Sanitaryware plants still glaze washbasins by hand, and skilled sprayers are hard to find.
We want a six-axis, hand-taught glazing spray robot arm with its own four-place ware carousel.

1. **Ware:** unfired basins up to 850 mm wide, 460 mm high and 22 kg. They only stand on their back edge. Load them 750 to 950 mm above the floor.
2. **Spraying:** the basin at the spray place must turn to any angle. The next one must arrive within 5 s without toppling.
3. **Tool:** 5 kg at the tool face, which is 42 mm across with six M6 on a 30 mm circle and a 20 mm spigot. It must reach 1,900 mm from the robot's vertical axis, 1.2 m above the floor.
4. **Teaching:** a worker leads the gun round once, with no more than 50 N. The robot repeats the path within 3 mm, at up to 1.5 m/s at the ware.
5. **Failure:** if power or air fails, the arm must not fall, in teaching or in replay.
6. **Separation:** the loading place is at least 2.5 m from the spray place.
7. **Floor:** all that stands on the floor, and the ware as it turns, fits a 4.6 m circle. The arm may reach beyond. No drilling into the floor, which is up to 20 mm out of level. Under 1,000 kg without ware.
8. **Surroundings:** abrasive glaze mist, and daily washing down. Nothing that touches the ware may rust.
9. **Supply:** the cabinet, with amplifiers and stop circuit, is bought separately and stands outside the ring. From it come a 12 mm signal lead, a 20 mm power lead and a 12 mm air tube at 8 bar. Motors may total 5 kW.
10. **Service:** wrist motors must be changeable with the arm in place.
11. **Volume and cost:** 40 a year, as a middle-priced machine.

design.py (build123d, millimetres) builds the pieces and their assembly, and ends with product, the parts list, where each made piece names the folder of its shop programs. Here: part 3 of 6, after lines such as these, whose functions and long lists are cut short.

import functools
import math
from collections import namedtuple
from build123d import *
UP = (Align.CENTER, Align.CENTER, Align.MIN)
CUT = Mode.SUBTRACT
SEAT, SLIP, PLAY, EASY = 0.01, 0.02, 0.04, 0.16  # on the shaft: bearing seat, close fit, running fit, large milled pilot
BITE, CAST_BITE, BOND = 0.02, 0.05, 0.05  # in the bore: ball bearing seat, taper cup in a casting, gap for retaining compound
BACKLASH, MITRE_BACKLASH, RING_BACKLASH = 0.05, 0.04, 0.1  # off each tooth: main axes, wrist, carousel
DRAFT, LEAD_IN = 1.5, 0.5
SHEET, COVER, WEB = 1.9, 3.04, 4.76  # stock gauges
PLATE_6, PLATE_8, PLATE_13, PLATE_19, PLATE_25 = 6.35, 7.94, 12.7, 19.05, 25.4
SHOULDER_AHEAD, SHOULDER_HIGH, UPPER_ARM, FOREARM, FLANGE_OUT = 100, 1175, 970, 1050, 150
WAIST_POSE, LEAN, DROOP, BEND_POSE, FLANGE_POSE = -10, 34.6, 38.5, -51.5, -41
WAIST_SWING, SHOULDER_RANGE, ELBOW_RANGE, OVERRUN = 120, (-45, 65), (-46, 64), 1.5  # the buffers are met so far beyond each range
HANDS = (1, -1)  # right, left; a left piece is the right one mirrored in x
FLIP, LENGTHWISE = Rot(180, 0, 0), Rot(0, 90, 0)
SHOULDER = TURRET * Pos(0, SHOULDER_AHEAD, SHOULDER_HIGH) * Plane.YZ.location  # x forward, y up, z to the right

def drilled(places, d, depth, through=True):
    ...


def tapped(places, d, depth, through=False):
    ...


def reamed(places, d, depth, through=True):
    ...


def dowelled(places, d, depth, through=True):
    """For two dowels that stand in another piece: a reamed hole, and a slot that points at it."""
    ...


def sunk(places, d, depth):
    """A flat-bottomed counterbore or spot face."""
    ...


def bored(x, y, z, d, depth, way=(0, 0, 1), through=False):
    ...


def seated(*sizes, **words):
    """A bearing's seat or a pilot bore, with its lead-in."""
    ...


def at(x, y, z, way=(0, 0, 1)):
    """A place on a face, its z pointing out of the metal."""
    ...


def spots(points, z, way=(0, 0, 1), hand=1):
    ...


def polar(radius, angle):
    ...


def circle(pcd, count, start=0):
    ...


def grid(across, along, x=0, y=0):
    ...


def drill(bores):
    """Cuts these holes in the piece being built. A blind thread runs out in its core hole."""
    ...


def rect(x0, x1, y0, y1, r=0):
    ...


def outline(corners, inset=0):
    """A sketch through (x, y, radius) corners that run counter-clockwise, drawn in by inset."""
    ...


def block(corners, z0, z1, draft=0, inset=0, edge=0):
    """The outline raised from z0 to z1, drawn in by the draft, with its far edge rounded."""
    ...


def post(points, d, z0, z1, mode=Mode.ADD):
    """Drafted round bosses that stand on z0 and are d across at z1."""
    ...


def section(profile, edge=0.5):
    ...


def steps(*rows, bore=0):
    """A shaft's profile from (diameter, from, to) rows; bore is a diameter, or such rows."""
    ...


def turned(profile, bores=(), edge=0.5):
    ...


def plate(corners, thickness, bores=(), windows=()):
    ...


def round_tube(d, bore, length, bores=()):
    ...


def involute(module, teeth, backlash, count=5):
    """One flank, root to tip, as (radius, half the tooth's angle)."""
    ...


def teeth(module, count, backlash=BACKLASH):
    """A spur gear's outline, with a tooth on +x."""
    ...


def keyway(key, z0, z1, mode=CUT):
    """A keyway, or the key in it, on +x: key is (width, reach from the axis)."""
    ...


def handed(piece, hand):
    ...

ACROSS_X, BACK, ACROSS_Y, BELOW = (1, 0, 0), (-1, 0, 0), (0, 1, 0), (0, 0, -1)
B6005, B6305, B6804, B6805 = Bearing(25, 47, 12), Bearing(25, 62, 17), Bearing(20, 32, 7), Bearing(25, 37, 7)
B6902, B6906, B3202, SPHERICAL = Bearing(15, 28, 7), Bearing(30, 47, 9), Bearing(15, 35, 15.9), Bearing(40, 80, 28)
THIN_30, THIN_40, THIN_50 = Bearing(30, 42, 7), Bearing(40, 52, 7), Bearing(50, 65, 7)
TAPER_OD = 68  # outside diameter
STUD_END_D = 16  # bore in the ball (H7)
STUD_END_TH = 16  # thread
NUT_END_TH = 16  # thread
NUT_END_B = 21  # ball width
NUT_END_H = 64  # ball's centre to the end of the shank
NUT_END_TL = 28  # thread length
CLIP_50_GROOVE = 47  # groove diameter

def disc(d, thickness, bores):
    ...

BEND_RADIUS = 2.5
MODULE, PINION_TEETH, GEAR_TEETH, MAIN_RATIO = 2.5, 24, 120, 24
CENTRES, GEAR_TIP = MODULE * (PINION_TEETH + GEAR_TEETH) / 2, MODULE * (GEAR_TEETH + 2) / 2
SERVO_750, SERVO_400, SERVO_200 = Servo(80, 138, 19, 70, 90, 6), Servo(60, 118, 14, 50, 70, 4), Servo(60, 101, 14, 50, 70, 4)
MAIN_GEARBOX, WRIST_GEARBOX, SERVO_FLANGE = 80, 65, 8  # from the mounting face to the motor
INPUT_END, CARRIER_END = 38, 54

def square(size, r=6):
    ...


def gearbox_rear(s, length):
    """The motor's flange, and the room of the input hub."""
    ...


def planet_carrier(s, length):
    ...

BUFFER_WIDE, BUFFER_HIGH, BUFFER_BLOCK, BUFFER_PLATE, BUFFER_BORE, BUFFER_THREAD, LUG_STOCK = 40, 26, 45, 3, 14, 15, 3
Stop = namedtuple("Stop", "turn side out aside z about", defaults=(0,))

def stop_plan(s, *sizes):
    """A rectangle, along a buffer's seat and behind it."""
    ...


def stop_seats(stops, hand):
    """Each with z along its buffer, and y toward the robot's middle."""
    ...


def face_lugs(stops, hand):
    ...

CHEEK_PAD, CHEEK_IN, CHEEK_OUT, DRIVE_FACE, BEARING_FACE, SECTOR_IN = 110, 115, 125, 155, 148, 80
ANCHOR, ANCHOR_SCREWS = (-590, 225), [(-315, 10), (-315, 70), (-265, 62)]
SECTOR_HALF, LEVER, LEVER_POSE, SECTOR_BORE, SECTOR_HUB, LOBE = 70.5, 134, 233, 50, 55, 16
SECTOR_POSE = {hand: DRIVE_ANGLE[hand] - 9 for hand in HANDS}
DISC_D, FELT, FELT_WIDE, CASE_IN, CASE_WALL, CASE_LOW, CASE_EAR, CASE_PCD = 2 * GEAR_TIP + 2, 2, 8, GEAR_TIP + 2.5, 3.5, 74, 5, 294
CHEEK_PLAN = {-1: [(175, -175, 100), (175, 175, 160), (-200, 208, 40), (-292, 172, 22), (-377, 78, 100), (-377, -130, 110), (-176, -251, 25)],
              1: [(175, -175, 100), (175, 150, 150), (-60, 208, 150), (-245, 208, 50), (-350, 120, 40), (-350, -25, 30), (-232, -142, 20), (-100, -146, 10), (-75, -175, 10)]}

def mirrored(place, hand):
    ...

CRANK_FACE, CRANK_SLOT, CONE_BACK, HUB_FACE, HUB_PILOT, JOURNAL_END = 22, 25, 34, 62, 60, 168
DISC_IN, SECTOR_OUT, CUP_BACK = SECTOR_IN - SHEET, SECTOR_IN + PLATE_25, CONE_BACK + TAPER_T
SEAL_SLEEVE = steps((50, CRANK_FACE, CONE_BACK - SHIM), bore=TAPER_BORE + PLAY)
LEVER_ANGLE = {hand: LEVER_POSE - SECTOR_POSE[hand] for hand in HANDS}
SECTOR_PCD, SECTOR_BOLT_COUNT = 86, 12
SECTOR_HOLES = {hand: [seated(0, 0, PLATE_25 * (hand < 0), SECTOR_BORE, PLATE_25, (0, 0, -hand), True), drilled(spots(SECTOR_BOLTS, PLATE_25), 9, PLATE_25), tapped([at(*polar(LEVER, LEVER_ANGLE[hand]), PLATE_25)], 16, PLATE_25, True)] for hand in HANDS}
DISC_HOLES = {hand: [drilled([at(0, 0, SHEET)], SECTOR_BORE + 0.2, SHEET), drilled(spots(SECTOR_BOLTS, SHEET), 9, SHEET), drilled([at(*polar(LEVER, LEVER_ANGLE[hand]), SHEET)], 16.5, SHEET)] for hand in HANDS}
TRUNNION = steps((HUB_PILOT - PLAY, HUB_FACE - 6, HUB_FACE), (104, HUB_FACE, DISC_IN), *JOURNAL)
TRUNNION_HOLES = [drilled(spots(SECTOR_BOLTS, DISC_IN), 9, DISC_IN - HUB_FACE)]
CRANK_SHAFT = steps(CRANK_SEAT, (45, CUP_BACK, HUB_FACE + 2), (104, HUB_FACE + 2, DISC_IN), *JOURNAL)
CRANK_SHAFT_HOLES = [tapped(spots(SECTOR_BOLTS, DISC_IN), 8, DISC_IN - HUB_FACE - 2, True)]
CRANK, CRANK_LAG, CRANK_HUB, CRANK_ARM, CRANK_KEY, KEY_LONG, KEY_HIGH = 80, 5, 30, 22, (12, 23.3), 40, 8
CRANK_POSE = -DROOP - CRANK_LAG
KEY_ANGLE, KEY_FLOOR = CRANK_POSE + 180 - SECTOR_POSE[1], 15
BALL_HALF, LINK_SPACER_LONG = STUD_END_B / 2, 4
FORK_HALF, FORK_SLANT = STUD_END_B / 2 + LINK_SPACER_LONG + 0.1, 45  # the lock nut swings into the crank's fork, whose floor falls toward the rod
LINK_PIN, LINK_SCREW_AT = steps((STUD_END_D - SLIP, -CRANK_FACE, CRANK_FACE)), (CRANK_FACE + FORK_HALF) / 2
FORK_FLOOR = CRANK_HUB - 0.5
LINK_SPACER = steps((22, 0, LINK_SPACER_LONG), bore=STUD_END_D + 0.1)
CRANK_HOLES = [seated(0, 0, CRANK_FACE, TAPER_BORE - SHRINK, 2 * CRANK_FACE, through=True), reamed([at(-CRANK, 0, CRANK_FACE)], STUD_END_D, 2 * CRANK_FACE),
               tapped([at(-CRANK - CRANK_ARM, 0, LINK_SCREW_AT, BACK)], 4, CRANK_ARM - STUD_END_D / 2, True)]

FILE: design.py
# The push rod buckles at 70 kN, against 21 at peak torque. Its tips are slim, to pass the crank's hub and enter the forearm.
PUSH_ROD_D, PUSH_ROD_BORE, TIP_D, TIP_FROM, TIP_TO, TIP_SPIGOT = 32, 24, 22, 40, 135, 15
PUSH_ROD_LONG = UPPER_ARM - 2 * TIP_TO
ROD_TIP = steps((TIP_D, TIP_FROM, TIP_TO - 25), (PUSH_ROD_D, TIP_TO - 5, TIP_TO), (PUSH_ROD_BORE - 0.3, TIP_TO, TIP_TO + TIP_SPIGOT))
ROD_TIP_HOLES = [tapped([at(0, 0, TIP_FROM, BELOW)], STUD_END_TH, 32)]
# With 5 kg at the flange, neither balancer needs more than 7.2 of the 8 bar anywhere in its range; with the buffers pressed home each piston is still clear of its cap.
Balancer = namedtuple("Balancer", "bore outside aside eye")
BALANCERS = {1: Balancer(80, 89, 56, 50), -1: Balancer(100, 110, 45, 72)}  # the elbow's, the shoulder's
BALANCER_SHUT, BALANCER_STROKE, BARREL, PISTON, PORT_UP, ANCHOR_PIN_D, EYE_D = 503, 250, (28, 335), (44, 61), 34, 25, 44

CYLINDER_PORTS, VALVE_D, VALVE_LONG = [at(BARREL[0], PORT_UP, 0, BACK), at(BARREL[1], PORT_UP, 0, ACROSS_X)], 22, 34
LEVER_AT = polar(LEVER, LEVER_POSE)
BALANCER_LONG = math.dist(LEVER_AT, ANCHOR)
BALANCER = SHOULDER * Pos(*ANCHOR) * Rot(0, 0, math.degrees(math.atan2(LEVER_AT[1] - ANCHOR[1], LEVER_AT[0] - ANCHOR[0])))
# The shoulder's sleeve flares to a wide foot, which takes the cylinder's bending off its screw's thread.
PIN_SLEEVE_D, PIN_SLEEVE_BORE, PIN_FOOT_D, PIN_FOOT_HIGH = 26, 16.1, 36, 8
PIN_SLEEVE_LONG = {hand: DISC_IN - b.aside - NUT_END_B / 2 for hand, b in BALANCERS.items()}
PIN_SLEEVE = {1: steps((PIN_SLEEVE_D, 0, PIN_SLEEVE_LONG[1]), bore=PIN_SLEEVE_BORE),
              -1: steps((PIN_SLEEVE_D, 0, 2), (PIN_FOOT_D, PIN_SLEEVE_LONG[-1] - PIN_FOOT_HIGH, PIN_SLEEVE_LONG[-1]), bore=PIN_SLEEVE_BORE)}
EYE_IN, EYE_OUT = {hand: hand * (b.aside - b.eye / 2 - 0.2) for hand, b in BALANCERS.items()}, BALANCERS[1].aside + BALANCERS[1].eye / 2 + 0.2
ANCHOR_SLEEVE = steps((32, EYE_OUT, CHEEK_PAD - PLATE_8), bore=ANCHOR_PIN_D + 0.1)
# The hood is left as cast. It stands 4 clear of plates and cheeks, and hangs on four rubber grommets that find their own place along steel sleeves
HOOD_GAP, HOOD_WALL, HOOD_GROMMET_D, HOOD_SLEEVE = 4, 3.5, 14, 12
HOOD_HALF = CHEEK_PAD + HOOD_GAP + HOOD_WALL
ANCHOR_PIN = steps((ANCHOR_PIN_D - PLAY, -CHEEK_PAD, EYE_IN[-1]), (32, EYE_IN[-1], EYE_IN[1]), (ANCHOR_PIN_D - PLAY, EYE_IN[1], CHEEK_PAD))
ANCHOR_PIN_HOLES = [tapped([at(0, 0, hand * CHEEK_PAD, (0, 0, hand)) for hand in HANDS], 6, 14)]
HOOD_SCREW_AT = (-405, 75)
ANCHOR_PLATE = [(-247, -12, 12), (-247, 100, 12), (-600, 268, 22), (-634, 212, 22), (-400, 20, 60)]
ANCHOR_PLATE_HOLES = [tapped(spots(ANCHOR_SCREWS, PLATE_8), 10, PLATE_8, True), reamed([at(*ANCHOR, PLATE_8)], ANCHOR_PIN_D, PLATE_8), tapped([at(*HOOD_SCREW_AT, PLATE_8)], 6, PLATE_8, True)]
HOOD_SLANT = -31  # the hood is drawn with its nose toward -x
HOOD = SHOULDER * Pos(*ANCHOR) * Rot(0, 0, HOOD_SLANT)
HOOD_PLAN = [(-70, -62, 62), (620, -140), (620, 124), (-70, 62, 62)]


def sector_blank(hand):
    with BuildSketch() as sketch:
        with BuildLine():
            ThreePointArc(polar(GEAR_TIP, -SECTOR_HALF), (GEAR_TIP, 0), polar(GEAR_TIP, SECTOR_HALF))
            Polyline(polar(GEAR_TIP, SECTOR_HALF), (0, 0), polar(GEAR_TIP, -SECTOR_HALF))
        make_face()
        Circle(SECTOR_HUB)
        if LEVER_ANGLE[hand] > SECTOR_HALF:
            with Locations(Rot(0, 0, LEVER_ANGLE[hand]) * Pos(LEVER / 2, 0)):
                SlotCenterToCenter(LEVER, 2 * LOBE)
        with Locations(*[polar(100, a) for a in (-32, 16)]):
            Circle(27, mode=CUT)
    return sketch.sketch


def sector(hand):
    with BuildPart() as gear:
        extrude(sector_blank(hand), amount=PLATE_25)
        extrude(teeth(MODULE, GEAR_TEETH), amount=PLATE_25, mode=Mode.INTERSECT)
        drill(SECTOR_HOLES[hand])
    return gear.part


def make_shoulder_sector():
    return sector(-1)


def make_elbow_sector():
    return sector(1)


def make_shoulder_disc():
    return disc(DISC_D, SHEET, DISC_HOLES[-1])


def make_elbow_disc():
    return disc(DISC_D, SHEET, DISC_HOLES[1])


def make_shoulder_trunnion():
    return turned(TRUNNION, TRUNNION_HOLES)


def make_seal_sleeve():
    return turned(SEAL_SLEEVE)


def key_plan():
    with BuildSketch(Plane.YZ.offset(KEY_FLOOR)) as plan:
        SlotOverall(KEY_LONG, CRANK_KEY[0], rotation=90)
    return plan.sketch


def make_crank_key():
    with BuildPart() as key:
        extrude(key_plan(), amount=KEY_HIGH)
    return key.part


def make_crank_shaft():
    with BuildPart() as shaft:
        revolve(section(CRANK_SHAFT), axis=Axis.Z)
        add(Rot(0, 0, KEY_ANGLE) * make_crank_key(), mode=CUT)
        drill(CRANK_SHAFT_HOLES)
    return shaft.part


def crank_plan():
    with BuildSketch() as sketch:
        Circle(CRANK_HUB)
        with Locations((-CRANK / 2, 0)):
            SlotCenterToCenter(CRANK, 2 * CRANK_ARM)
        fillet(sketch.vertices().filter_by_position(Axis.X, -CRANK_HUB, -1), 12)
    return sketch.sketch


def make_crank():
    """Its arm toward -x."""
    with BuildPart() as crank:
        extrude(crank_plan(), amount=CRANK_FACE, both=True)
        with Locations(Rot(0, 0, FORK_SLANT) * Pos(-FORK_FLOOR - CRANK, 0)):
            Box(2 * CRANK, 3 * CRANK, 2 * FORK_HALF, mode=CUT)
        drill(CRANK_HOLES)
        keyway(CRANK_KEY, -CRANK_FACE, CRANK_FACE)
    return crank.part


def make_link_pin():
    return turned(LINK_PIN)


def make_rod_pin():
    return turned(ROD_PIN, ROD_PIN_HOLES)


def make_link_spacer():
    return turned(LINK_SPACER)


def make_push_rod():
    return round_tube(PUSH_ROD_D, PUSH_ROD_BORE, PUSH_ROD_LONG)


def make_rod_tip():
    return turned(ROD_TIP, ROD_TIP_HOLES)


def make_cylinder_body(b):
    """Along +x from its rear eye, with a port in each end face."""
    with BuildPart() as body:
        Cylinder(EYE_D / 2, b.eye)
        with Locations((BARREL[0] / 2, 0)):
            Box(BARREL[0], EYE_D, b.eye)
        add(LENGTHWISE * turned(steps((b.outside, *BARREL)), edge=2))
        Hole(ANCHOR_PIN_D / 2)
        drill([sunk([at(BARREL[1], 0, 0, ACROSS_X)], 20.1, 30), sunk([at(PISTON[1] + BALANCER_STROKE - 0.9, 0, 0, ACROSS_X)], b.bore, BALANCER_STROKE + PISTON[1] - PISTON[0] - 0.8), sunk(CYLINDER_PORTS, 16, 10)])
    return body.part


def make_cylinder_rod(b):
    """Along +z from the rear eye, drawn right in."""
    shoulder = BALANCER_SHUT - NUT_END_H
    return turned(steps((b.bore - 0.1, *PISTON), (20, PISTON[1], shoulder), (NUT_END_TH, shoulder, shoulder + NUT_END_TL)))


def make_blocking_valve():
    """One in each port: a spring shuts it both ways unless air stands on the pilot in its end. Its hose and its bleed button are at its side."""
    return turned(steps((16, -9, 0), (VALVE_D, 0, VALVE_LONG - 8), (16, VALVE_LONG - 8, VALVE_LONG)))


def make_hood_grommet():
    """Drawn free: it grips both its hole and its sleeve."""
    return turned(steps((HOOD_GROMMET_D + 0.4, -HOOD_WALL, 0), (19, 0, 2), bore=9.6), edge=0)


def make_anchor_sleeve():
    return turned(ANCHOR_SLEEVE)


def make_elbow_lever_sleeve():
    return turned(PIN_SLEEVE[1])


def make_shoulder_lever_sleeve():
    return turned(PIN_SLEEVE[-1])


def make_anchor_pin():
    return turned(ANCHOR_PIN, ANCHOR_PIN_HOLES)


def make_anchor_plate():
    return plate(ANCHOR_PLATE, PLATE_8, ANCHOR_PLATE_HOLES)


TO_HOOD = HOOD.inverse() * SHOULDER
HOOD_HOLES = [drilled([TO_HOOD * at(*p, hand * HOOD_HALF, (0, 0, hand)) for hand in HANDS for p in (ANCHOR, HOOD_SCREW_AT)], HOOD_GROMMET_D, HOOD_WALL)]


def hood_shape(inset):
    """The hood's outside, or its room, drafted both ways from the middle."""
    with BuildPart() as shape:
        add([block(HOOD_PLAN, 0, hand * (HOOD_HALF - inset), 1, inset - 1) for hand in HANDS])
        fillet([e for e in shape.edges() if abs(e.center().Z) > HOOD_HALF - inset - 1 and e.center().X < 600], 16 - inset)
    return shape.part


def hood_casting():
    with BuildPart() as hood:
        add(hood_shape(0))
        add(hood_shape(HOOD_WALL), mode=CUT)
        add(TO_HOOD * block([(-252, -300), (200, -300), (200, 300), (-165, 300), (-165, -50), (-252, -50)], -120, 120), mode=CUT)
        add(TO_HOOD * block(rect(-315, 0, 70, 300, 20), -66, 66), mode=CUT)  # the upper arm leans back into this
        for hand in HANDS:  # clear of the cheeks, their pads and the clutches
            add(TO_HOOD * block(CHEEK_PLAN[hand], hand * (CHEEK_IN - HOOD_GAP), hand * CHEEK_OUT, inset=-HOOD_GAP), mode=CUT)
            add(TO_HOOD * block([(-336, -12), (-240, -70), (0, -70), (0, 200), (-240, 200), (-240, 110), (-336, 110)], hand * 96, hand * CHEEK_IN), mode=CUT)
    return hood.part


def make_balancer_hood():
    with BuildPart() as hood:
        add(hood_casting())
        drill(HOOD_HOLES)
    return hood.part


# ---------------------------------------------------------------- upper arm: two half shells; x toward the elbow, y toward its back
ARM_PLAN = [(-52, -46, 42), (330, -140, 150), (1034, -82, 56), (1034, 54, 50), (690, 108, 30), (255, 115, 120), (-52, 41, 50)]
ROOT_HALF, ELBOW_HALF, ARM_WALL, MOUTH_HALF, FIN_HALF = 56, 85, 6, 66, 9
FIN = [(140, 70), (1000, 55), (1000, 80, 14), (690, 132, 40), (250, 140, 130), (140, 108, 16)]
FRONT_FIN = [(200, -100), (200, -130, 12), (326, -162, 120), (705, -131, 12), (705, -100)]
FIN_PITCH = 57
FIN_BOLTS = [(167 + FIN_PITCH * k, y) for k, y in enumerate((101, 116, 126, 126, 125, 124, 123, 123, 122, 120))] + [(840, 96), (910, 85), (975, 72), (225, -124), (335, -146), (520, -134), (688, -121)]
# The crank's taper bearings wedge the halves apart. Two M10 tie them at the root, through bosses that meet on the joint face
ROOT_TIES, TIE_POST, TIE_SINK, ROOT_FLOOR = [(54, 32), (128, 40)], 22, 11, 36
FIN_DOWELS = [(280, -136), (650, -124)]  # pressed into the right half; the left has a hole and a slot
SHIELD_OFF, SHIELD_POSTS = 200, (450, 575)
CAP_PLACE = Pos(755, 97.8) * Rot(0, 0, -8.9) * Rot(-90, 0, 0)
CAP_BOSS, CAP_SCREWS = 40, [(0, -33), (0, 33)]
INSPECTION_CAP = steps((52, -6, 0), (86, 0, 10))
INSPECTION_CAP_HOLES = [drilled(spots(CAP_SCREWS, 10), 4.5, 10), sunk(spots(CAP_SCREWS, 10), 8, 4.5)]
# The pin is plain and draws out to either side. It is 2 shorter than the fork, so that its screws clamp fork, spacers, inner rings and sleeve
ELBOW_PIN_D, ELBOW_RING_IN, FORK_FACE, SPOT_FACE, CABLE_DRUM = 25, 35, 61, 1, 44
ELBOW_RING_OUT, ELBOW_PIN_END = ELBOW_RING_IN + B6305.width, ELBOW_HALF - SPOT_FACE - 1
ELBOW_PIN = steps((ELBOW_PIN_D - SLIP, -ELBOW_PIN_END, ELBOW_PIN_END))
ELBOW_PIN_HOLES = [tapped([at(0, 0, hand * ELBOW_PIN_END, (0, 0, hand)) for hand in HANDS], 10, 22)]
ELBOW_SPACER = steps((34, ELBOW_RING_OUT, FORK_FACE), bore=ELBOW_PIN_D + 0.1)
ELBOW_SLEEVE = steps((34, -ELBOW_RING_IN, 3 - ELBOW_RING_IN), (CABLE_DRUM, 3 - ELBOW_RING_IN, ELBOW_RING_IN - 3), (34, ELBOW_RING_IN - 3, ELBOW_RING_IN), bore=ELBOW_PIN_D + 0.3)
# The wrist's cables run up the arm's back, gripped in two ribs. Their slack for the elbow lies behind a partition; from there they wrap
# the far side of the pin's sleeve, and are gripped again in the forearm's bulkhead. The push rod stays on the pin's near side
CABLE_GRIPS, GRIP_D, GRIP_RIB, GRIP_LANES = [(165, 66), (600, 36)], 25, 12, circle(10.4, 3, -30)
PARTITION = rect(CABLE_GRIPS[1][0] - GRIP_RIB, 885, 10, 18, 3)
# The elbow's own stops, in each half: as it opens the crank meets one buffer, as it folds the forearm's underside the other
FORE_LOW, FOLD_STOP_OUT, LUG_HALF, LUG_DEEP = 52, 215, BUFFER_WIDE / 2 + 3, 27
ELBOW_STOPS = [Stop(CRANK_POSE + LEAN - 90 + ELBOW_RANGE[1] + OVERRUN, 1, CRANK - 15, CRANK_ARM, CRANK_FACE - 4),
               Stop(LEAN - 90 - DROOP + ELBOW_RANGE[0] - OVERRUN, -1, FOLD_STOP_OUT, FORE_LOW, 43, UPPER_ARM)]
ELBOW_WASHER = steps((52, 0, 5), bore=10.5)
SHIELD_PLAN = [(398, -73), (527, -170), (1030, -127), (1030, -66), (600, -66, 8), (600, 66, 8), (1030, 66), (1030, 127), (527, 170), (398, 73)]  # its slot clears the forearm at the buffers
SHIELD_LIP, SHIELD_FOLDS, SHIELD_SCREWS = 22, (1, 7), [(x, side * 8) for x in SHIELD_POSTS for side in HANDS]
SHIELD_HOLES = [drilled(spots(SHIELD_SCREWS, 0), 5.5, SHEET)]


def grip_way(x, y):
    return drilled([at(x + GRIP_RIB, y, 0, ACROSS_X)], GRIP_D, 2 * GRIP_RIB)


def joint_dowels(points, hand, depth, through):
    places = spots(points, 0, BELOW, hand)
    return [reamed(places, 6, depth, through)] if hand > 0 else dowelled(places, 6, depth, through)


def arm_dowels(hand):
    return joint_dowels(FIN_DOWELS, hand, FIN_HALF, True)


def arm_seats(hand):
    elbow, fork = hand * UPPER_ARM, ELBOW_HALF - SPOT_FACE - FORK_FACE
    return [seated(0, 0, CRANK_SLOT, TAPER_OD - CAST_BITE, CUP_BACK - CRANK_SLOT, BELOW), seated(0, 0, HUB_FACE, HUB_PILOT, HUB_FACE - CUP_BACK, through=True),
            sunk([at(elbow, 0, ELBOW_HALF)], 54, SPOT_FACE), seated(elbow, 0, FORK_FACE, ELBOW_PIN_D, fork, BELOW, True), *[sunk(spots(ROOT_TIES, ROOT_HALF, hand=hand), 17.5, TIE_SINK)] * (hand < 0)]


def arm_holes(hand):
    """The fins' holes come first."""
    common = [tapped(stop_seats(ELBOW_STOPS, hand), 8, BUFFER_THREAD),
              tapped([at(hand * x, -SHIELD_OFF, 8, (0, -1, 0)) for x in SHIELD_POSTS], 5, 12), tapped([mirrored(CAP_PLACE * at(*CAP_SCREWS[0], CAP_BOSS), hand)], 4, 10)]
    if hand > 0:
        return [tapped(spots(FIN_BOLTS, 0, BELOW), 6, FIN_HALF, True), *common, tapped(spots(ROOT_TIES, 0, BELOW), 10, 28)]
    return [drilled(spots(FIN_BOLTS, 0, BELOW, hand), 6.6, FIN_HALF), *common, drilled(spots(ROOT_TIES, 0, BELOW, hand), 11, ROOT_HALF - TIE_SINK),
            tapped(spots(circle(SECTOR_PCD, SECTOR_BOLT_COUNT, SECTOR_POSE[-1] - 90 + LEAN), HUB_FACE, hand=hand), 8, 19)]


def arm_shape(inset):
    """A half's outside, or its room: it widens from the root to the elbow's fork."""
    with BuildPart() as body:
        add(block(ARM_PLAN, 0, ELBOW_HALF + 5, DRAFT, inset))
        with BuildSketch(Plane.XZ):
            add(outline([(-100, ROOT_HALF), (200, ROOT_HALF, 500), (650, ELBOW_HALF, 500), (1100, ELBOW_HALF), (1100, 120), (-100, 120)], -inset))
        extrude(amount=200, both=True, mode=CUT)
        fillet([e for e in body.edges() if e.bounding_box().min.Z > 1 and not (e.bounding_box().size.X < 0.1 and e.length > 100)], 10 - inset)
    return body.part


@functools.cache
def arm_skin():
    with BuildPart() as skin:
        add(arm_shape(0))
        for fin in (FIN, FRONT_FIN):
            add(block(fin, 0, FIN_HALF, DRAFT))
        for x in SHIELD_POSTS:
            add(block(rect(x - 12, x + 12, -SHIELD_OFF, -115), 0, 16))
        with BuildPart() as boss:
            with Locations(CAP_PLACE * Pos(0, 0, -8)):
                Cone(54, 40, CAP_BOSS + 8, align=UP)
            split(bisect_by=Plane.XY)
        post([(0, 0)], 100, ROOT_HALF - 12, HUB_FACE)
    return skin.part


@functools.cache
def arm_casting():
    (opens, folds), fold_low = ELBOW_STOPS, ELBOW_STOPS[1].z - BUFFER_HIGH / 2
    with BuildPart() as half:
        add(arm_skin())
        with BuildPart(mode=CUT):
            add(arm_shape(ARM_WALL))
            add(block(rect(-100, 50, -150, 150), ELBOW_HALF, CRANK_SLOT, 3), mode=CUT)
            add(block(rect(UPPER_ARM - 32, 1100, -150, 150), ELBOW_HALF, MOUTH_HALF, 3), mode=CUT)
            add(block([(40, -25), (ROOT_TIES[1][0] + 16, 10, 10), (ROOT_TIES[1][0] + 16, 150), (40, 150)], ROOT_HALF, ROOT_FLOOR, 3), mode=CUT)
            for x, y in CABLE_GRIPS:
                add(block(rect(x - GRIP_RIB / 2 - 1.5, x + GRIP_RIB / 2 + 1.5, y - 24, 150, 3), ELBOW_HALF, 0, 1), mode=CUT)
            add(block(PARTITION, ELBOW_HALF, 0, 1), mode=CUT)
            for rib in ((-6, 4, 0, 95), (0, 140, 8, 18)):  # from the folding stop's lug to partition and wall
                add(block(stop_plan(folds, *rib), ELBOW_HALF, fold_low + 4, 1), mode=CUT)
        with Locations(CAP_PLACE * Pos(0, 0, -12)):
            Cylinder(26.5, CAP_BOSS + 14, align=UP, mode=CUT)
        add(block([(-100, -200), (200, -200), (200, -60), (20, 20), (20, 100), (-100, 100)], 0, CRANK_SLOT, 3), mode=CUT)  # the crank swings here
        add(block([(732, -200), (1100, -200), (1100, 120), (1002, 120), (1002, 75), (988, 0), (732, 0)], 0, MOUTH_HALF, DRAFT), mode=CUT)  # mouth for the forearm
        post([(UPPER_ARM, 0)], 40, MOUTH_HALF, FORK_FACE)
        post(ROOT_TIES, TIE_POST, ROOT_HALF - ARM_WALL / 2, 0)
        add(block(stop_plan(opens, -LUG_HALF, LUG_HALF, -LUG_STOCK, LUG_DEEP, 4), ROOT_FLOOR + 1, 0, 1))
        add(block(stop_plan(folds, -LUG_HALF, LUG_HALF, -LUG_STOCK, LUG_DEEP, 4), ELBOW_HALF - ARM_WALL / 2, fold_low, 1))
        drill([grip_way(*grip) for grip in CABLE_GRIPS])
    return half.part


def arm_half(hand):
    with BuildPart() as piece:
        add(handed(arm_casting(), hand))
        face_lugs(ELBOW_STOPS, hand)
        drill(arm_seats(hand) + arm_dowels(hand) + arm_holes(hand))
    return piece.part


def make_right_upper_arm():
    return arm_half(1)


def make_left_upper_arm():
    return arm_half(-1)


def make_inspection_cap():
    return turned(INSPECTION_CAP, INSPECTION_CAP_HOLES)


def make_elbow_pin():
    return turned(ELBOW_PIN, ELBOW_PIN_HOLES)


def make_elbow_spacer():
    return turned(ELBOW_SPACER)


def make_elbow_sleeve():
    return turned(ELBOW_SLEEVE)


def make_cable_grip():
    """Drawn free: the half shells squeeze it onto its three cables."""
    half = GRIP_RIB / 2 + 1
    return turned(steps((GRIP_D + 6, -half - 3, -half), (GRIP_D + 1, -half, half), (GRIP_D + 6, half, half + 3)), [drilled(spots(GRIP_LANES, half + 3), 8, 2 * half + 6)], 0)


def make_elbow_washer():
    return turned(ELBOW_WASHER)


def make_splash_shield():
    with BuildPart() as shield:
        extrude(outline(SHIELD_PLAN), amount=-SHEET)
        for a, b in [SHIELD_PLAN[k:k + 2] for k in SHIELD_FOLDS]:
            along = Vector(b) - Vector(a)
            with BuildSketch(Plane(a, x_dir=(along.Y, -along.X, 0), z_dir=-along)):  # lips, folded toward the arm
                with Locations((0, BEND_RADIUS)):
                    Circle(BEND_RADIUS + SHEET)
                    Circle(BEND_RADIUS, mode=CUT)
                    Rectangle(10, 10, align=(Align.MIN, Align.MAX), mode=Mode.INTERSECT)
                with Locations((BEND_RADIUS, BEND_RADIUS)):
                    Rectangle(SHEET, SHIELD_LIP - BEND_RADIUS, align=Align.MIN)
            extrude(amount=-along.length)
        drill(SHIELD_HOLES)
    return shield.part


# ---------------------------------------------------------------- forearm: two half shells; x toward the wrist, y up
FORE_HALF, FORE_WALL, FORE_END, FORE_PAD = 58, 4.5, 878, 51
FORE_PLAN = [(-52, -FORE_LOW, 50), (FORE_END + 60, -FORE_LOW, 10), (FORE_END + 60, FORE_LOW, 10), (862, FORE_LOW, 60), (630, 100, 120), (92, 100, 50), (-52, 27, 42)]
# The rod's pin is in close shear: its bosses are clamped onto the ball, and stand in a bulkhead and on a web from the elbow's hub
ROD_PIN_AT, ROD_BOSS, ROD_PIN_SEAT, ROD_ROOM, ROD_BACK = polar(CRANK, -CRANK_LAG), 40, FORE_HALF - 9, 17, 18
ROD_PIN_END = ROD_PIN_SEAT - 1
ROD_PIN, ROD_PIN_HOLES = steps((STUD_END_D - SLIP, -ROD_PIN_END, ROD_PIN_END)), [tapped([at(0, 0, hand * ROD_PIN_END, (0, 0, hand)) for hand in HANDS], 8, 15)]
BULKHEAD_GRIP = (ROD_PIN_AT[0], 52)
# Each wrist motor has room to be drawn off its gearbox, and both come out through the hatch. With the bend's gearbox out, the belts pass the tubes' rear end
REAR_PLATE_AT, FRONT_PLATE_AT, NOSE_AT, MOTOR_UP = 322, 425, 840, 62
PLATE_SCREWS = [(x, y) for x in (REAR_PLATE_AT + PLATE_13 / 2, FRONT_PLATE_AT - PLATE_13 / 2) for y in (-18, 66)]
NOSE_SCREWS = [(x, y) for x in (850, 868) for y in (-32, 32)]
# Dowels in the right half's milled pads put both motor plates and the nose on one axis; six screws and two dowels join the halves.
# The plates, the nose and the left half take their dowels in a hole and a slot
PLATE_DOWELS, NOSE_DOWELS, PAD_DOWEL_DEEP = [(x, y + math.copysign(10, y)) for x, y in PLATE_SCREWS], [(847, 0), (866, 0)], 8
SHELL_SCREWS, SHELL_DOWELS, SHELL_BOSS, SHELL_SINK = [(20, 50), (ROD_PIN_AT[0], 27), (ROD_PIN_AT[0], 78), (FOLD_STOP_OUT, -41), (668, -41), (668, 76)], [(46, 63), (250, -41)], 16, 7
FORE_PADS = [rect(x - 11, x + 11, y - 17, y + 17, 8) for x, y in PLATE_SCREWS] + [rect(NOSE_AT, FORE_END + 10, -39, 39)]
MOTOR_PLATE = [(-32, -44, 4), (32, -44, 4), (FORE_PAD, -35, 3), (FORE_PAD, -6, 3), (34, 0, 5), (34, 48, 5), (FORE_PAD, 54, 3), (FORE_PAD, 83, 3), (32, 93, 4)]
MOTOR_PLATE += [(-x, y, r) for x, y, r in MOTOR_PLATE[:1:-1]]  # waisted, for the cables
HATCH = [(102, -43, 8), (664, -43, 8), (664, 83, 8), (630, 90, 60), (102, 90, 8)]  # on the right side, over the wrist's motors and belts
HATCH_WINDOWS = [rect(x0, x1, -34, 81, 10) for x0, x1 in ((120, REAR_PLATE_AT - 12), (REAR_PLATE_AT + 19, FRONT_PLATE_AT - 19), (FRONT_PLATE_AT + 12, 646))]
HATCH_SCREWS = [(x, y) for x in (110, 655) for y in (-32, 24, 72)] + [(x, 24) for x, _ in PLATE_SCREWS[::2]]
HATCH_HOLES = [drilled(spots(HATCH_SCREWS, SHEET), 4.5, SHEET), drilled(spots(PLATE_SCREWS, SHEET), 11, SHEET)]
GEARBOX_PILOT, HOUSING_SPIGOT, GEARBOX_SCREWS = 40, 46, circle(70, 4, 45)
PLATE_EDGE = [*[bore for side in HANDS for bore in dowelled([at(side * FORE_PAD, y, PLATE_13 / 2, (side, 0, 0)) for _, y in PLATE_DOWELS[:2]], 4, PAD_DOWEL_DEEP, False)],
              tapped([at(side * FORE_PAD, y, PLATE_13 / 2, (side, 0, 0)) for side in HANDS for _, y in PLATE_SCREWS[:2]], 5, 11)]


def gearbox_seat(y):
    """The upper seats take the pulley housings, and are 1 mm oversize: housing and gearbox are shifted to tension the belt."""
    room = 1 if y else 0
    return [seated(0, y, 0, HOUSING_SPIGOT + room if y else GEARBOX_PILOT, PLATE_13, BELOW, True), drilled([Pos(0, y) * p for p in spots(GEARBOX_SCREWS, PLATE_13)], 5.5 + room / 2, PLATE_13)]


REAR_PLATE_HOLES = gearbox_seat(0) + gearbox_seat(MOTOR_UP) + PLATE_EDGE
FRONT_PLATE_HOLES = gearbox_seat(MOTOR_UP) + [seated(0, 0, PLATE_13, THIN_40.outside - BITE, THIN_40.width), bored(0, 0, PLATE_13 - THIN_40.width, 48, PLATE_13 - THIN_40.width, through=True)] + PLATE_EDGE
NOSE_END, NOSE_HIGH, ROLL_FLANGE_D = 890, 44, 90
ROLL_SEAL_AT = 871
NOSE_SEAT = THIN_50.outside - BITE
NOSE_BORES = [(NOSE_SEAT, NOSE_AT, NOSE_AT + 7), (60, NOSE_AT + 7, 863), (NOSE_SEAT, 863, ROLL_SEAL_AT), (80, ROLL_SEAL_AT, 879), (ROLL_FLANGE_D + 1, 879, NOSE_END)]
NOSE_HOLES = [seated(0, 0, NOSE_AT, NOSE_SEAT, 7, BELOW), *[seated(0, 0, b, d, b - a, through=k == 3) for k, (d, a, b) in enumerate(NOSE_BORES[:0:-1])],
              tapped([at(side * FORE_PAD, y, x, (side, 0, 0)) for side in HANDS for x, y in NOSE_SCREWS], 5, 10), *dowelled([at(-FORE_PAD, y, x, BACK) for x, y in NOSE_DOWELS], 4, PAD_DOWEL_DEEP, False)]
NOSE_BODY, NOSE_FLANGE = rect(-FORE_PAD, FORE_PAD, -NOSE_HIGH, NOSE_HIGH, 6), rect(-FORE_HALF, FORE_HALF, -FORE_LOW + 1, FORE_LOW - 1, 7)


def forearm_dowels(hand):
    return joint_dowels(SHELL_DOWELS, hand, 9, False)


def forearm_seats(hand):
    return [seated(0, 0, ELBOW_RING_IN, B6305.outside - BITE, B6305.width, BELOW), bored(0, 0, ELBOW_RING_OUT, 54, FORE_HALF - ELBOW_RING_OUT, BELOW, True),
            reamed(spots([ROD_PIN_AT], BALL_HALF, BELOW, hand), STUD_END_D, ROD_PIN_SEAT - BALL_HALF),
            *[reamed(spots(PLATE_DOWELS + NOSE_DOWELS, FORE_PAD, BELOW), 4, FORE_HALF - FORE_PAD)] * (hand > 0)]


def forearm_holes(hand):
    common = [drilled(spots(PLATE_SCREWS + NOSE_SCREWS, FORE_PAD, BELOW, hand), 5.5, FORE_HALF - FORE_PAD), sunk(spots([ROD_PIN_AT], FORE_HALF, hand=hand), 25, FORE_HALF - ROD_PIN_SEAT)]
    if hand > 0:
        return [*common, tapped(spots(SHELL_SCREWS, 0, BELOW), 6, 16), tapped(spots(HATCH_SCREWS, FORE_HALF), 4, FORE_WALL, True)]
    return [*common, drilled(spots(SHELL_SCREWS, 0, BELOW, hand), 6.6, FORE_HALF - SHELL_SINK), sunk(spots(SHELL_SCREWS, FORE_HALF, hand=hand), 11, SHELL_SINK)]


def forearm_skin():
    with BuildPart() as skin:
        add(block(FORE_PLAN, 0, FORE_HALF, 1, edge=7))
        split(bisect_by=Plane.YZ.offset(FORE_END), keep=Keep.BOTTOM)
    return skin.part


@functools.cache
def forearm_casting(hand):
    pin_x, pin_y = ROD_PIN_AT
    with BuildPart() as half:
        add(forearm_skin())
        with BuildPart(mode=CUT):
            add(block(FORE_PLAN, 0, FORE_HALF - FORE_WALL, 1, FORE_WALL, 2.5))
            add(block(rect(-100, 43, -100, 100), FORE_HALF, ELBOW_RING_IN, 3), mode=CUT)
            post([ROD_PIN_AT], ROD_BOSS, FORE_HALF, BALL_HALF, CUT)
            add(block(rect(CABLE_DRUM / 2 + 12, pin_x, pin_y - 12, pin_y + 12, 4), FORE_HALF, ROD_ROOM, 1), mode=CUT)
            for low, z in ((-100, ROD_ROOM), (ROD_BACK, 0)):  # the bulkhead; the halves meet behind the rod's end
                add(block(rect(pin_x - GRIP_RIB / 2 - 1.5, pin_x + GRIP_RIB / 2 + 1.5, low, 120, 3), FORE_HALF, z, 1), mode=CUT)
            for x, y in SHELL_SCREWS + SHELL_DOWELS:  # those near a wall run into it
                r, to_wall = SHELL_BOSS / 2 + 2, math.copysign(30, y) * (abs(y) > 40)
                add(block(rect(x - r, x + r, y - r + min(to_wall, 0), y + r + max(to_wall, 0), 9), FORE_HALF, 0, 2), mode=CUT)
            for pad in FORE_PADS:
                add(block(pad, FORE_HALF, FORE_PAD), mode=CUT)
        add(block(rect(0, 175, -100, -38), 0, ROD_ROOM, 3), mode=CUT)  # the push rod comes in here
        add(block([(-100, -100), (25, -100, 6), (25, 0), (-25, 32), (-100, 32)], 0, 24, 3), mode=CUT)  # and the cables here
        drill([grip_way(*BULKHEAD_GRIP)])
        if hand > 0:
            add([block(window, FORE_PAD, FORE_HALF + 1, 3) for window in HATCH_WINDOWS], mode=CUT)
    return handed(half.part, hand)


def forearm_half(hand):
    with BuildPart() as piece:
        add(forearm_casting(hand))
        drill(forearm_seats(hand) + forearm_dowels(hand) + forearm_holes(hand))
    return piece.part


def make_right_forearm():
    return forearm_half(1)


def make_left_forearm():
    return forearm_half(-1)


def make_forearm_hatch():
    return plate(HATCH, SHEET, HATCH_HOLES)


def make_rear_motor_plate():
    return plate(MOTOR_PLATE, PLATE_13, REAR_PLATE_HOLES)


def make_front_motor_plate():
    return plate(MOTOR_PLATE, PLATE_13, FRONT_PLATE_HOLES)


def make_nose_block():
    with BuildPart() as nose:
        add(block(NOSE_BODY, NOSE_AT, FORE_END))
        add(block(NOSE_FLANGE, FORE_END, NOSE_END))
        drill(NOSE_HOLES)
    return nose.part


# ---------------------------------------------------------------- wrist drives
WRIST_RATIO, GEARBOX_PIN, BELT_OUT, BELT_WIDE, PULLEY_WIDE, SMALL_PULLEY, LARGE_PULLEY = 25, 24, 39, 15, 20, 30, 40  # belts of 5 mm pitch
# Each motor pulley's hub runs in a 6906, which takes the belt's pull off the gearbox. The bearing floats in a housing that is centred on the gearbox's pilot
PULLEY_SHOULDER, PULLEY_HOUSING_D, PULLEY_FLANGE_D, PULLEY_FLANGE_TOP = 1, 55, 82, PLATE_13 + 10
PULLEY_HOUSING_END = BELT_OUT - PULLEY_WIDE / 2 - PULLEY_SHOULDER
PULLEY_BEARING_AT = PULLEY_HOUSING_END - B6906.width
PULLEY_HOUSING = steps((HOUSING_SPIGOT, 0.5, PLATE_13), (PULLEY_FLANGE_D, PLATE_13, PULLEY_FLANGE_TOP), (PULLEY_HOUSING_D, PULLEY_FLANGE_TOP, PULLEY_HOUSING_END),
                       bore=[(GEARBOX_PILOT, 0.5, PULLEY_BEARING_AT - 1), (B6906.outside + SLIP, PULLEY_BEARING_AT - 1, PULLEY_HOUSING_END)])

PULLEY_HOUSING_HOLES = [drilled(spots(GEARBOX_SCREWS, PULLEY_FLANGE_TOP), 5.5, PULLEY_FLANGE_TOP - PLATE_13)]
BELT_BACK, ROLLER_D, ROLLER_WIDE, ROLLER_THROW = 1.8, 28, 16, 3
CROSS_AT, BEND_AT = 105, 97.2  # the cross shafts of flange and bend, behind the bend axis: the centres of their belts
MITRE_BACK, PINNED_BACK, MITRE_FACE, THRUST_WASHER, CUP_SUNK = 44, FORE_HALF - B3202.width, 33, 1.5, 0.5
IDLER_BACK = MITRE_FACE - THRUST_WASHER  # a bronze washer passes the idler's thrust to its trunnion, clear of the needle bearing's cup
CROSS_WALL = BEND_AT - PINNED_BACK
LARGE_MITRE, SMALL_MITRE = (2, 28), (1.5, 22)
# Between the lands at their ends, for pulley, bearing and gear, the two inner tubes are ground to a running fit (f7) for the sintered bushes
Shaft = namedtuple("Shaft", "d bore start end seats over lands", defaults=(2 * SEAT, None))  # seats inside, lands outside: their length at the rear and at the front
SEAT_STEP, GEAR_LAND = 1.2, 30
INNER_TUBE = Shaft(20, 14, REAR_PLATE_AT + 18, FOREARM - CROSS_WALL + B6804.width, (35, 0), SEAT, (0, GEAR_LAND))
MIDDLE_TUBE = Shaft(30, 25, REAR_PLATE_AT + BELT_OUT - PULLEY_WIDE / 2, FOREARM - CROSS_AT - 22, (20, 20), SEAT, (PULLEY_WIDE, GEAR_LAND))
OUTER_TUBE = Shaft(40, 35, FRONT_PLATE_AT - BELT_OUT - PULLEY_WIDE / 2, 865, (20, 0))
MITRE_PIN = 36
INNER_TUBE_HOLES = [drilled([at(0, INNER_TUBE.d / 2, FOREARM - BEND_AT + MITRE_PIN - INNER_TUBE.start, ACROSS_Y)], 5, INNER_TUBE.d)]
COUPLING_FLOAT = 1  # the pin in the gearbox's shaft drives the inner tube by a slot with this room each way, so that its pinion's bearing alone locates it
HOUSING_REAR, ROLL_PILOT = 892, 62
ROLL_BOLTS = circle(77, 6)
ROLL_SEAT, ROLL_SEAL_TRACK = (THIN_50.bore + SEAT, NOSE_AT - 5, 870), (60, ROLL_SEAL_AT, 880)
ROLL_SHAFT = steps((THIN_50.bore - 1, 825, NOSE_AT - 5), (*ROLL_SEAT[:2], NOSE_AT - 2.15), (CLIP_50_GROOVE, NOSE_AT - 2.15, NOSE_AT), (ROLL_SEAT[0], NOSE_AT, 870), (54, 870, ROLL_SEAL_AT), ROLL_SEAL_TRACK,
                   (ROLL_FLANGE_D, 880, HOUSING_REAR), (ROLL_PILOT - PLAY, HOUSING_REAR, FOREARM - CROSS_AT - MITRE_BACK),
                   bore=[(OUTER_TUBE.d + BOND, 825, OUTER_TUBE.end), (37, OUTER_TUBE.end, FOREARM - CROSS_AT - MITRE_BACK - 7), (THIN_30.outside - BITE, FOREARM - CROSS_AT - MITRE_BACK - 7, FOREARM - CROSS_AT - MITRE_BACK)])
ROLL_SHAFT_HOLES = [drilled(spots(ROLL_BOLTS, 880, BELOW), 5.5, HOUSING_REAR - 880), sunk(spots(ROLL_BOLTS, 880, BELOW), 9.5, 5.5)]


def make_wrist_gearbox():
    with BuildPart() as case:
        revolve(section(steps((56, 10 - WRIST_GEARBOX, 0), (GEARBOX_PILOT - PLAY, 0, 5))), axis=Axis.Z)
        add(block(square(SERVO_200.frame, 4), -10, 0))
        gearbox_rear(SERVO_200, WRIST_GEARBOX)
        drill([sunk(spots(GEARBOX_SCREWS, 0), 5, 9), sunk([at(0, 0, 5)], 14.1, 32)])
    return case.part


def make_wrist_output():
    return turned(steps(planet_carrier(SERVO_200, WRIST_GEARBOX), (INNER_TUBE.bore - 0.02, CARRIER_END - WRIST_GEARBOX, BELT_OUT + PULLEY_WIDE / 2)), [drilled([at(0, 7, z, ACROSS_Y) for z in (GEARBOX_PIN, BELT_OUT)], 5, 14)])


def make_pulley_housing():
    with BuildPart() as housing:
        revolve(section(PULLEY_HOUSING), axis=Axis.Z)
        Box(SERVO_200.frame, SERVO_200.frame, BELT_OUT, align=UP, mode=Mode.INTERSECT)
        drill(PULLEY_HOUSING_HOLES)
    return housing.part


def pulley_radius(count):
    return 5 * count / (2 * math.pi) - 0.57


def make_pulley(count, bore, hub=False, pin=0, flanged=False):
    """The belt's middle on z = 0. Its cross pin goes from gap to gap; a hub toward -z carries a 6906. Of each pair only the driver has flanges, so that the belt slides on."""
    d, half, flange = 2 * pulley_radius(count), PULLEY_WIDE / 2, 1.5 * flanged
    rim = [(d + 4.4, -half, flange - half), (d, flange - half, half - flange), (d + 4.4, half - flange, half)] if flanged else [(d, -half, half)]
    shoulder = -half - PULLEY_SHOULDER
    with BuildPart() as pulley:
        revolve(section(steps(*[(B6906.bore + SEAT, shoulder - B6906.width, shoulder), (34, shoulder, -half)] * hub, *rim, bore=bore), 0.2), axis=Axis.Z)
        with PolarLocations(d / 2 - 0.65, count, 90):
            Cylinder(1.5, PULLEY_WIDE - 2 * flange, mode=CUT)
        if pin:
            drill(cross_pin(0, pin, d))
    return pulley.part


def make_belt(first, second, centres, roller=None):
    """Round a pulley at the origin and one at +x, and with its back under a roller, if that has a place."""
    with BuildPart() as belt:
        with BuildSketch():
            for back, mode in ((BELT_BACK, Mode.ADD), (0.02, CUT)):
                wheels = [(Vector(), pulley_radius(first) + back), (Vector(centres, 0), pulley_radius(second) + back)]
                wheels += [(Vector(roller), back - BELT_BACK - ROLLER_D / 2 - 0.02)] if roller else []
                spans = [(a, ra, b, rb, (b - a).normalized().rotate(Axis.Z, -math.degrees(math.acos((ra - rb) / (b - a).length)))) for (a, ra), (b, rb) in zip(wheels, wheels[1:] + wheels[:1])]
                with BuildLine(mode=Mode.PRIVATE) as loop:
                    for k, (a, ra, b, rb, out) in enumerate(spans):
                        strand = Line(a + out * ra, b + out * rb)
                        TangentArc(strand @ 1, b + spans[(k + 1) % len(spans)][4] * rb, tangent=strand % 1)
                make_face(loop.edges(), mode=mode)
        extrude(amount=BELT_WIDE / 2, both=True)
    return belt.part


@functools.cache
def mitre_teeth(module, count):
    """Straight bevel teeth for a 1:1 pair, their apex at the origin, a tooth on +x."""
    c, r, toe = math.sqrt(0.5), module * count / 2, 0.73
    flank = involute(module, count / c, MITRE_BACKLASH, 3)
    star = [polar(v * c / (2 * r - v * c), 360 * k / count + side * math.degrees(half) / c) for k in range(count) for side in (-1, 1) for v, half in flank[::-side]]
    root, tip, heel = r - 1.25 * module * c, r + 1.1 * module * c, r - 2.5 * module * c
    with BuildPart() as gear:
        for z in (0.6 * r, 1.2 * r):
            with BuildSketch(Plane.XY.offset(z)):
                Polygon(*[(x * z, y * z) for x, y in star], align=None)
        loft(ruled=True)
        revolve(section([(0, toe * (2 * r - root) + 0.1), (2 * toe * root - 0.4, toe * (2 * r - root) + 0.1), (2 * toe * tip, toe * (2 * r - tip)), (2 * tip, 2 * r - tip), (2 * heel, 2 * r - heel), (0, 2 * r - heel)], 0), axis=Axis.Z, mode=Mode.INTERSECT)
    return gear.part


def make_mitre(size, bore, hub, land, back, bores=()):
    """Hardened mitre gear; its hub ends in a land at back, which bears on a bearing's inner ring."""
    with BuildPart() as gear:
        add(mitre_teeth(*size))
        revolve(section(steps((hub, size[0] * size[1] / 2, back - 2.5), (land, back - 2.5, back)), 0), axis=Axis.Z)
        Hole(bore / 2)
        drill(bores)
    return gear.part


def cross_pin(z, d, across, turn=0):
    return [drilled([Rot(0, 0, turn) * at(0, across / 2, z, ACROSS_Y)], d, across)]


def tube_rounds(t):
    """Its ground outside, as (diameter, from, to) rows."""
    long = t.end - t.start
    rear, front = t.lands or (long, 0)
    return [(d, a, b) for d, a, b in ((t.d + t.over, 0, rear), (t.d - PLAY, rear, long - front), (t.d + t.over, long - front, long)) if b > a]


def drive_tube(t, bores=()):
    (rear, _), *shoulders, (front, long) = [(d, z) for d, a, b in tube_rounds(t) for z in (a, b)]
    skin = [(rear - 2 * LEAD_IN, 0), (rear, LEAD_IN), *shoulders, (front, long - LEAD_IN), (front - 2 * LEAD_IN, long)]
    seats = [seated(0, 0, z, t.bore, deep, (0, 0, way)) for (z, way), deep in zip(((0, -1), (long, 1)), t.seats) if deep]
    return turned([*skin, (t.bore - SEAT_STEP, long), (t.bore - SEAT_STEP, 0)], [*seats, *bores], 0)


def coupling_slot():
    with BuildSketch(Plane.XZ) as plan:
        with Locations((0, REAR_PLATE_AT + GEARBOX_PIN - INNER_TUBE.start)):
            SlotCenterToCenter(2 * COUPLING_FLOAT, 5, rotation=90)
    return plan.sketch


def make_inner_tube():
    with BuildPart() as tube:
        add(drive_tube(INNER_TUBE, INNER_TUBE_HOLES))
        extrude(coupling_slot(), amount=INNER_TUBE.d, both=True, mode=CUT)
    return tube.part


def make_middle_tube():
    return drive_tube(MIDDLE_TUBE)


def make_outer_tube():
    return drive_tube(OUTER_TUBE)


def make_bush(bore, outside, length):
    return turned(steps((outside + 0.04, 0, length), bore=bore + 0.06), edge=0.3)


def make_roll_shaft():
    return turned(ROLL_SHAFT, ROLL_SHAFT_HOLES)


# ---------------------------------------------------------------- wrist: drawn about the bend axis
# All gears run shut in, in grease: two mitre pairs under the housing's lid, a belt under the cover on each side, the last pair inside the yoke
WRIST_HIGH, FORK_IN, POCKET_HALF = 50, 44, 40
WRIST_PLAN = [(HOUSING_REAR - FOREARM, -WRIST_HIGH), (WRIST_HIGH, -WRIST_HIGH, 38), (WRIST_HIGH, WRIST_HIGH, 38), (HOUSING_REAR - FOREARM, WRIST_HIGH)]
GEAR_POCKET, POCKET_FLOOR = rect(-CROSS_AT - MITRE_BACK, -CROSS_WALL, -POCKET_HALF, POCKET_HALF, 10), -38
FORK_SLOT = rect(-FORK_IN, 100, -FORK_IN, FORK_IN, 7)
WRIST_LID, WRIST_LID_SCREWS = rect(-157, -46, -FORE_HALF + 1, FORE_HALF - 1, 6), grid(76, 100, -101)
BELT_COVER_FEET, BELT_COVER_D, BELT_COVER_DEEP, BELT_PLANE = [(side * 10, -11) for side in HANDS], 78, 30, FORE_HALF + 14
BELT_COVER_SCREWS, CROSS_SHAFTS = [(x - CROSS_AT / 2, y) for x, y in BELT_COVER_FEET], {1: BEND_AT, -1: CROSS_AT}
# Both belts are 5 longer than their centres ask, and go on slack after the pulleys are pinned. A roller on an eccentric then takes that up, give or take 2
ROLLERS, ROLLER_HIGH = {1: (-CROSS_AT / 2, 28), -1: (-CROSS_AT / 2, 23.4)}, BELT_PLANE - FORE_HALF + ROLLER_WIDE / 2 + 1
ROLLER_SCREWS = [at(x + hand * ROLLER_THROW, y, hand * FORE_HALF, (0, 0, hand)) for hand, (x, y) in ROLLERS.items()]
# A plate shuts each cross shaft's bearing in against the mitres' thrust
RETAINER, RETAINER_SCREWS = [(*polar(46, a), 11.5) for a in (60, 180, 300)], circle(59, 3, 60)
RETAINER_HOLES = [drilled([at(0, 0, COVER)], 30, COVER), drilled(spots(RETAINER_SCREWS, COVER), 4.5, COVER)]
RETAINER_THREADS = [Pos(-cross, 0) * p for hand, cross in CROSS_SHAFTS.items() for p in spots(RETAINER_SCREWS, hand * FORE_HALF, (0, 0, hand))]
HOSE_D, PILOT_HOSE_D, CLIP_FOOT, CLIP_EYE = 11, 5, 1.5, Plane((0, 6, 20), x_dir=BELOW, z_dir=(*polar(1, 90 - DROOP), 0)).location
FROM_TOP = Rot(-90, 0, 0)  # z up along y
BEND_SEAL = (B6805.bore, 33, 6)
WRIST_REAR_HOLES = [seated(HOUSING_REAR - FOREARM, 0, 0, ROLL_PILOT, FOREARM - HOUSING_REAR - CROSS_AT - MITRE_BACK, BACK, True),
                    tapped([Pos(-FOREARM, 0) * LENGTHWISE * p for p in spots(ROLL_BOLTS, HOUSING_REAR, BELOW)], 5, 11)]
ANVIL_WAY, WAY_CAP_WIDE = 28, 4  # through this an anvil backs the pinion's bearing while the inner tube is pressed in; a cap then seals it
BEND_PINION_SEAT = [seated(-CROSS_WALL, 0, 0, B6804.outside - BITE, B6804.width, BACK), seated(-FORK_IN, 0, 0, ANVIL_WAY, CROSS_WALL - B6804.width - FORK_IN, ACROSS_X, True)]
WRIST_SEATS = [seated(x, 0, hand * FORE_HALF, b.outside - BITE, deep, (0, 0, hand)) for hand, cross in CROSS_SHAFTS.items() for x, b, deep in ((0, B6805, B6805.width), (-cross, B3202, B3202.width))]
WRIST_SEATS += [seated(0, 0, hand * (FORE_HALF - B6805.width), BEND_SEAL[1], FORE_HALF - B6805.width - FORK_IN, (0, 0, hand), True) for hand in HANDS]
WRIST_HOLES = [*[bored(-cross, 0, hand * PINNED_BACK, 30, PINNED_BACK - POCKET_HALF, (0, 0, hand), True) for hand, cross in CROSS_SHAFTS.items()],
               tapped([FROM_TOP * p for p in spots(WRIST_LID_SCREWS, WRIST_HIGH)], 4, 9), tapped([p for hand in HANDS for p in spots(BELT_COVER_SCREWS, hand * FORE_HALF, (0, 0, hand))], 4, 11),
               tapped(RETAINER_THREADS, 4, 9), tapped(ROLLER_SCREWS, 6, 14)]
WRIST_LID_HOLES = [drilled(spots(WRIST_LID_SCREWS, COVER), 4.5, COVER)]
YOKE_HALF, YOKE_HIGH, YOKE_REAR, YOKE_WALL, YOKE_END, YOKE_BORE, YOKE_PIN, SPINDLE_PILOT = 43.5, 27, -25, 36, 45, 24, 33, 36
YOKE_FACE, YOKE_ROOM = rect(-YOKE_HALF, YOKE_HALF, -YOKE_HIGH, YOKE_HIGH, 4), rect(-22, MITRE_FACE, -21, 21, 7)  # seen along the tool's axis
YOKE_LID_SCREWS, HEAD_SCREWS = circle(76, 2), [polar(23, a) for a in (40, 140, 220, 320)]
YOKE_HOLES = [seated(0, 0, YOKE_HALF, YOKE_BORE, YOKE_HALF + YOKE_ROOM[0][0], through=True), seated(0, 0, -YOKE_HALF, YOKE_BORE, YOKE_HALF - MITRE_FACE, BELOW, True),
              seated(YOKE_END, 0, 0, SPINDLE_PILOT, YOKE_END - YOKE_WALL, ACROSS_X, True), drilled([LENGTHWISE * p for p in spots(HEAD_SCREWS, YOKE_END)], 4.5, YOKE_END - YOKE_WALL),
              tapped([LENGTHWISE * p for p in spots(YOKE_LID_SCREWS, YOKE_REAR, BELOW)], 4, 9), *cross_pin(YOKE_PIN, 6, 2 * YOKE_HIGH)]
YOKE_LID_HOLES = [drilled(spots(YOKE_LID_SCREWS, COVER), 4.5, COVER)]
IDLER_D, IDLER_PIN, BEND_PULLEY_BORE, CROSS_SHAFT_END = 12, 26, 20, BELT_PLANE + PULLEY_WIDE / 2
BEND_TRUNNION = steps((YOKE_BORE + BITE, 23, YOKE_HALF), (B6805.bore + SEAT, YOKE_HALF, FORE_HALF), (28.5, FORE_HALF, CROSS_SHAFT_END - PULLEY_WIDE), (BEND_PULLEY_BORE - SLIP, CROSS_SHAFT_END - PULLEY_WIDE, CROSS_SHAFT_END))
BEND_TRUNNION_HOLES = cross_pin(YOKE_PIN, 6, YOKE_BORE) + cross_pin(BELT_PLANE, 6, BEND_PULLEY_BORE)
TRUNNION_BITE = 0.06  # 24 H7/x6: the hollow trunnion has no pin, and its short seat bears the idler's thrust and tilt
HOLLOW_TRUNNION = steps((YOKE_BORE + TRUNNION_BITE, MITRE_FACE, YOKE_HALF), (B6805.bore + SEAT, YOKE_HALF, FORE_HALF), (28.5, FORE_HALF, FORE_HALF + 1.3), bore=16 - SEAT)  # 16 N6, for drawn cups
IDLER_SHAFT = steps((IDLER_D - 0.005, 13.5, CROSS_SHAFT_END))  # 12 h5: the needles run on it
CROSS_SHAFT = steps((B3202.bore + SEAT, 22, CROSS_SHAFT_END))
IDLER_SHAFT_HOLES, CROSS_SHAFT_HOLES = cross_pin(IDLER_PIN, 4, IDLER_D, 90) + cross_pin(BELT_PLANE, 4, IDLER_D), cross_pin(MITRE_PIN, 5, B3202.bore) + cross_pin(BELT_PLANE, 5, B3202.bore)
HEAD_END, HEAD_BEARING, HEAD_SEAT = 138, 124, B6902.outside - BITE
SPINDLE_HEAD = [(HEAD_SEAT, YOKE_WALL), (SPINDLE_PILOT - PLAY, YOKE_WALL), (SPINDLE_PILOT - PLAY, YOKE_END), (2 * YOKE_HIGH, YOKE_END), (2 * YOKE_HIGH, 80), (75, 92), (75, 126), (60, HEAD_END), (35, HEAD_END), (35, HEAD_BEARING + 7),
                (HEAD_SEAT, HEAD_BEARING + 7), (HEAD_SEAT, HEAD_BEARING), (24, HEAD_BEARING), (24, YOKE_WALL + 7), (HEAD_SEAT, YOKE_WALL + 7)]
SPINDLE_HEAD_HOLES = [tapped(spots(HEAD_SCREWS, YOKE_END, BELOW), 4, 10)]
TOOL_SCREWS, TOOL_SPIGOT = circle(30, 6), 20  # tool flange: 42 across, six M6 on 30, spigot 20 h7
TOOL_SPINDLE = steps((IDLER_D + BITE, 13.5, YOKE_WALL), (B6902.bore + SEAT, YOKE_WALL, HEAD_BEARING + 7), (20, HEAD_BEARING + 7, HEAD_END + 2), (42, HEAD_END + 2, FLANGE_OUT), (TOOL_SPIGOT - 0.02, FLANGE_OUT, FLANGE_OUT + 3))
TOOL_SPINDLE_HOLES = cross_pin(IDLER_PIN, 4, IDLER_D) + [tapped(spots(TOOL_SCREWS, FLANGE_OUT), 6, FLANGE_OUT - HEAD_END - 2, True)]
STEM_FLANGE, STEM_END, GUN_LOW, STEM_GROOVES = 8, 222, 272, (170, 186, 202)
STEM_STEPS = [FLANGE_OUT + STEM_FLANGE, *[z + wide for z in STEM_GROOVES for wide in (0, 3)], STEM_END]
GUN_STEM = steps((42, FLANGE_OUT, FLANGE_OUT + STEM_FLANGE), *zip((19, 16) * 4, STEM_STEPS, STEM_STEPS[1:]), bore=[(TOOL_SPIGOT, FLANGE_OUT, FLANGE_OUT + 4), (0, FLANGE_OUT + 4, STEM_END)])
GUN_STEM_HOLES = [drilled(spots(TOOL_SCREWS, FLANGE_OUT, BELOW), 6.6, STEM_FLANGE)]
GUN_SCREWS = [(-12, GUN_LOW), (38, GUN_LOW)]
GUN_BRACKET = [(-9, STEM_END), (9, STEM_END), (18, 246, 30), (66, 268, 6), (60, 284, 6), (-26, 284, 6), (-26, 258, 6), (-9, 250, 8)]
GUN_BRACKET_HOLES = [drilled(spots(GUN_SCREWS, PLATE_6), 5.5, PLATE_6)]
GUN_ASIDE, GUN_TIP = PLATE_6 / 2 + 18, 92
GUN_PORTS = (42, -22, -7, 8)  # glaze, atomising air, needle open, needle shut
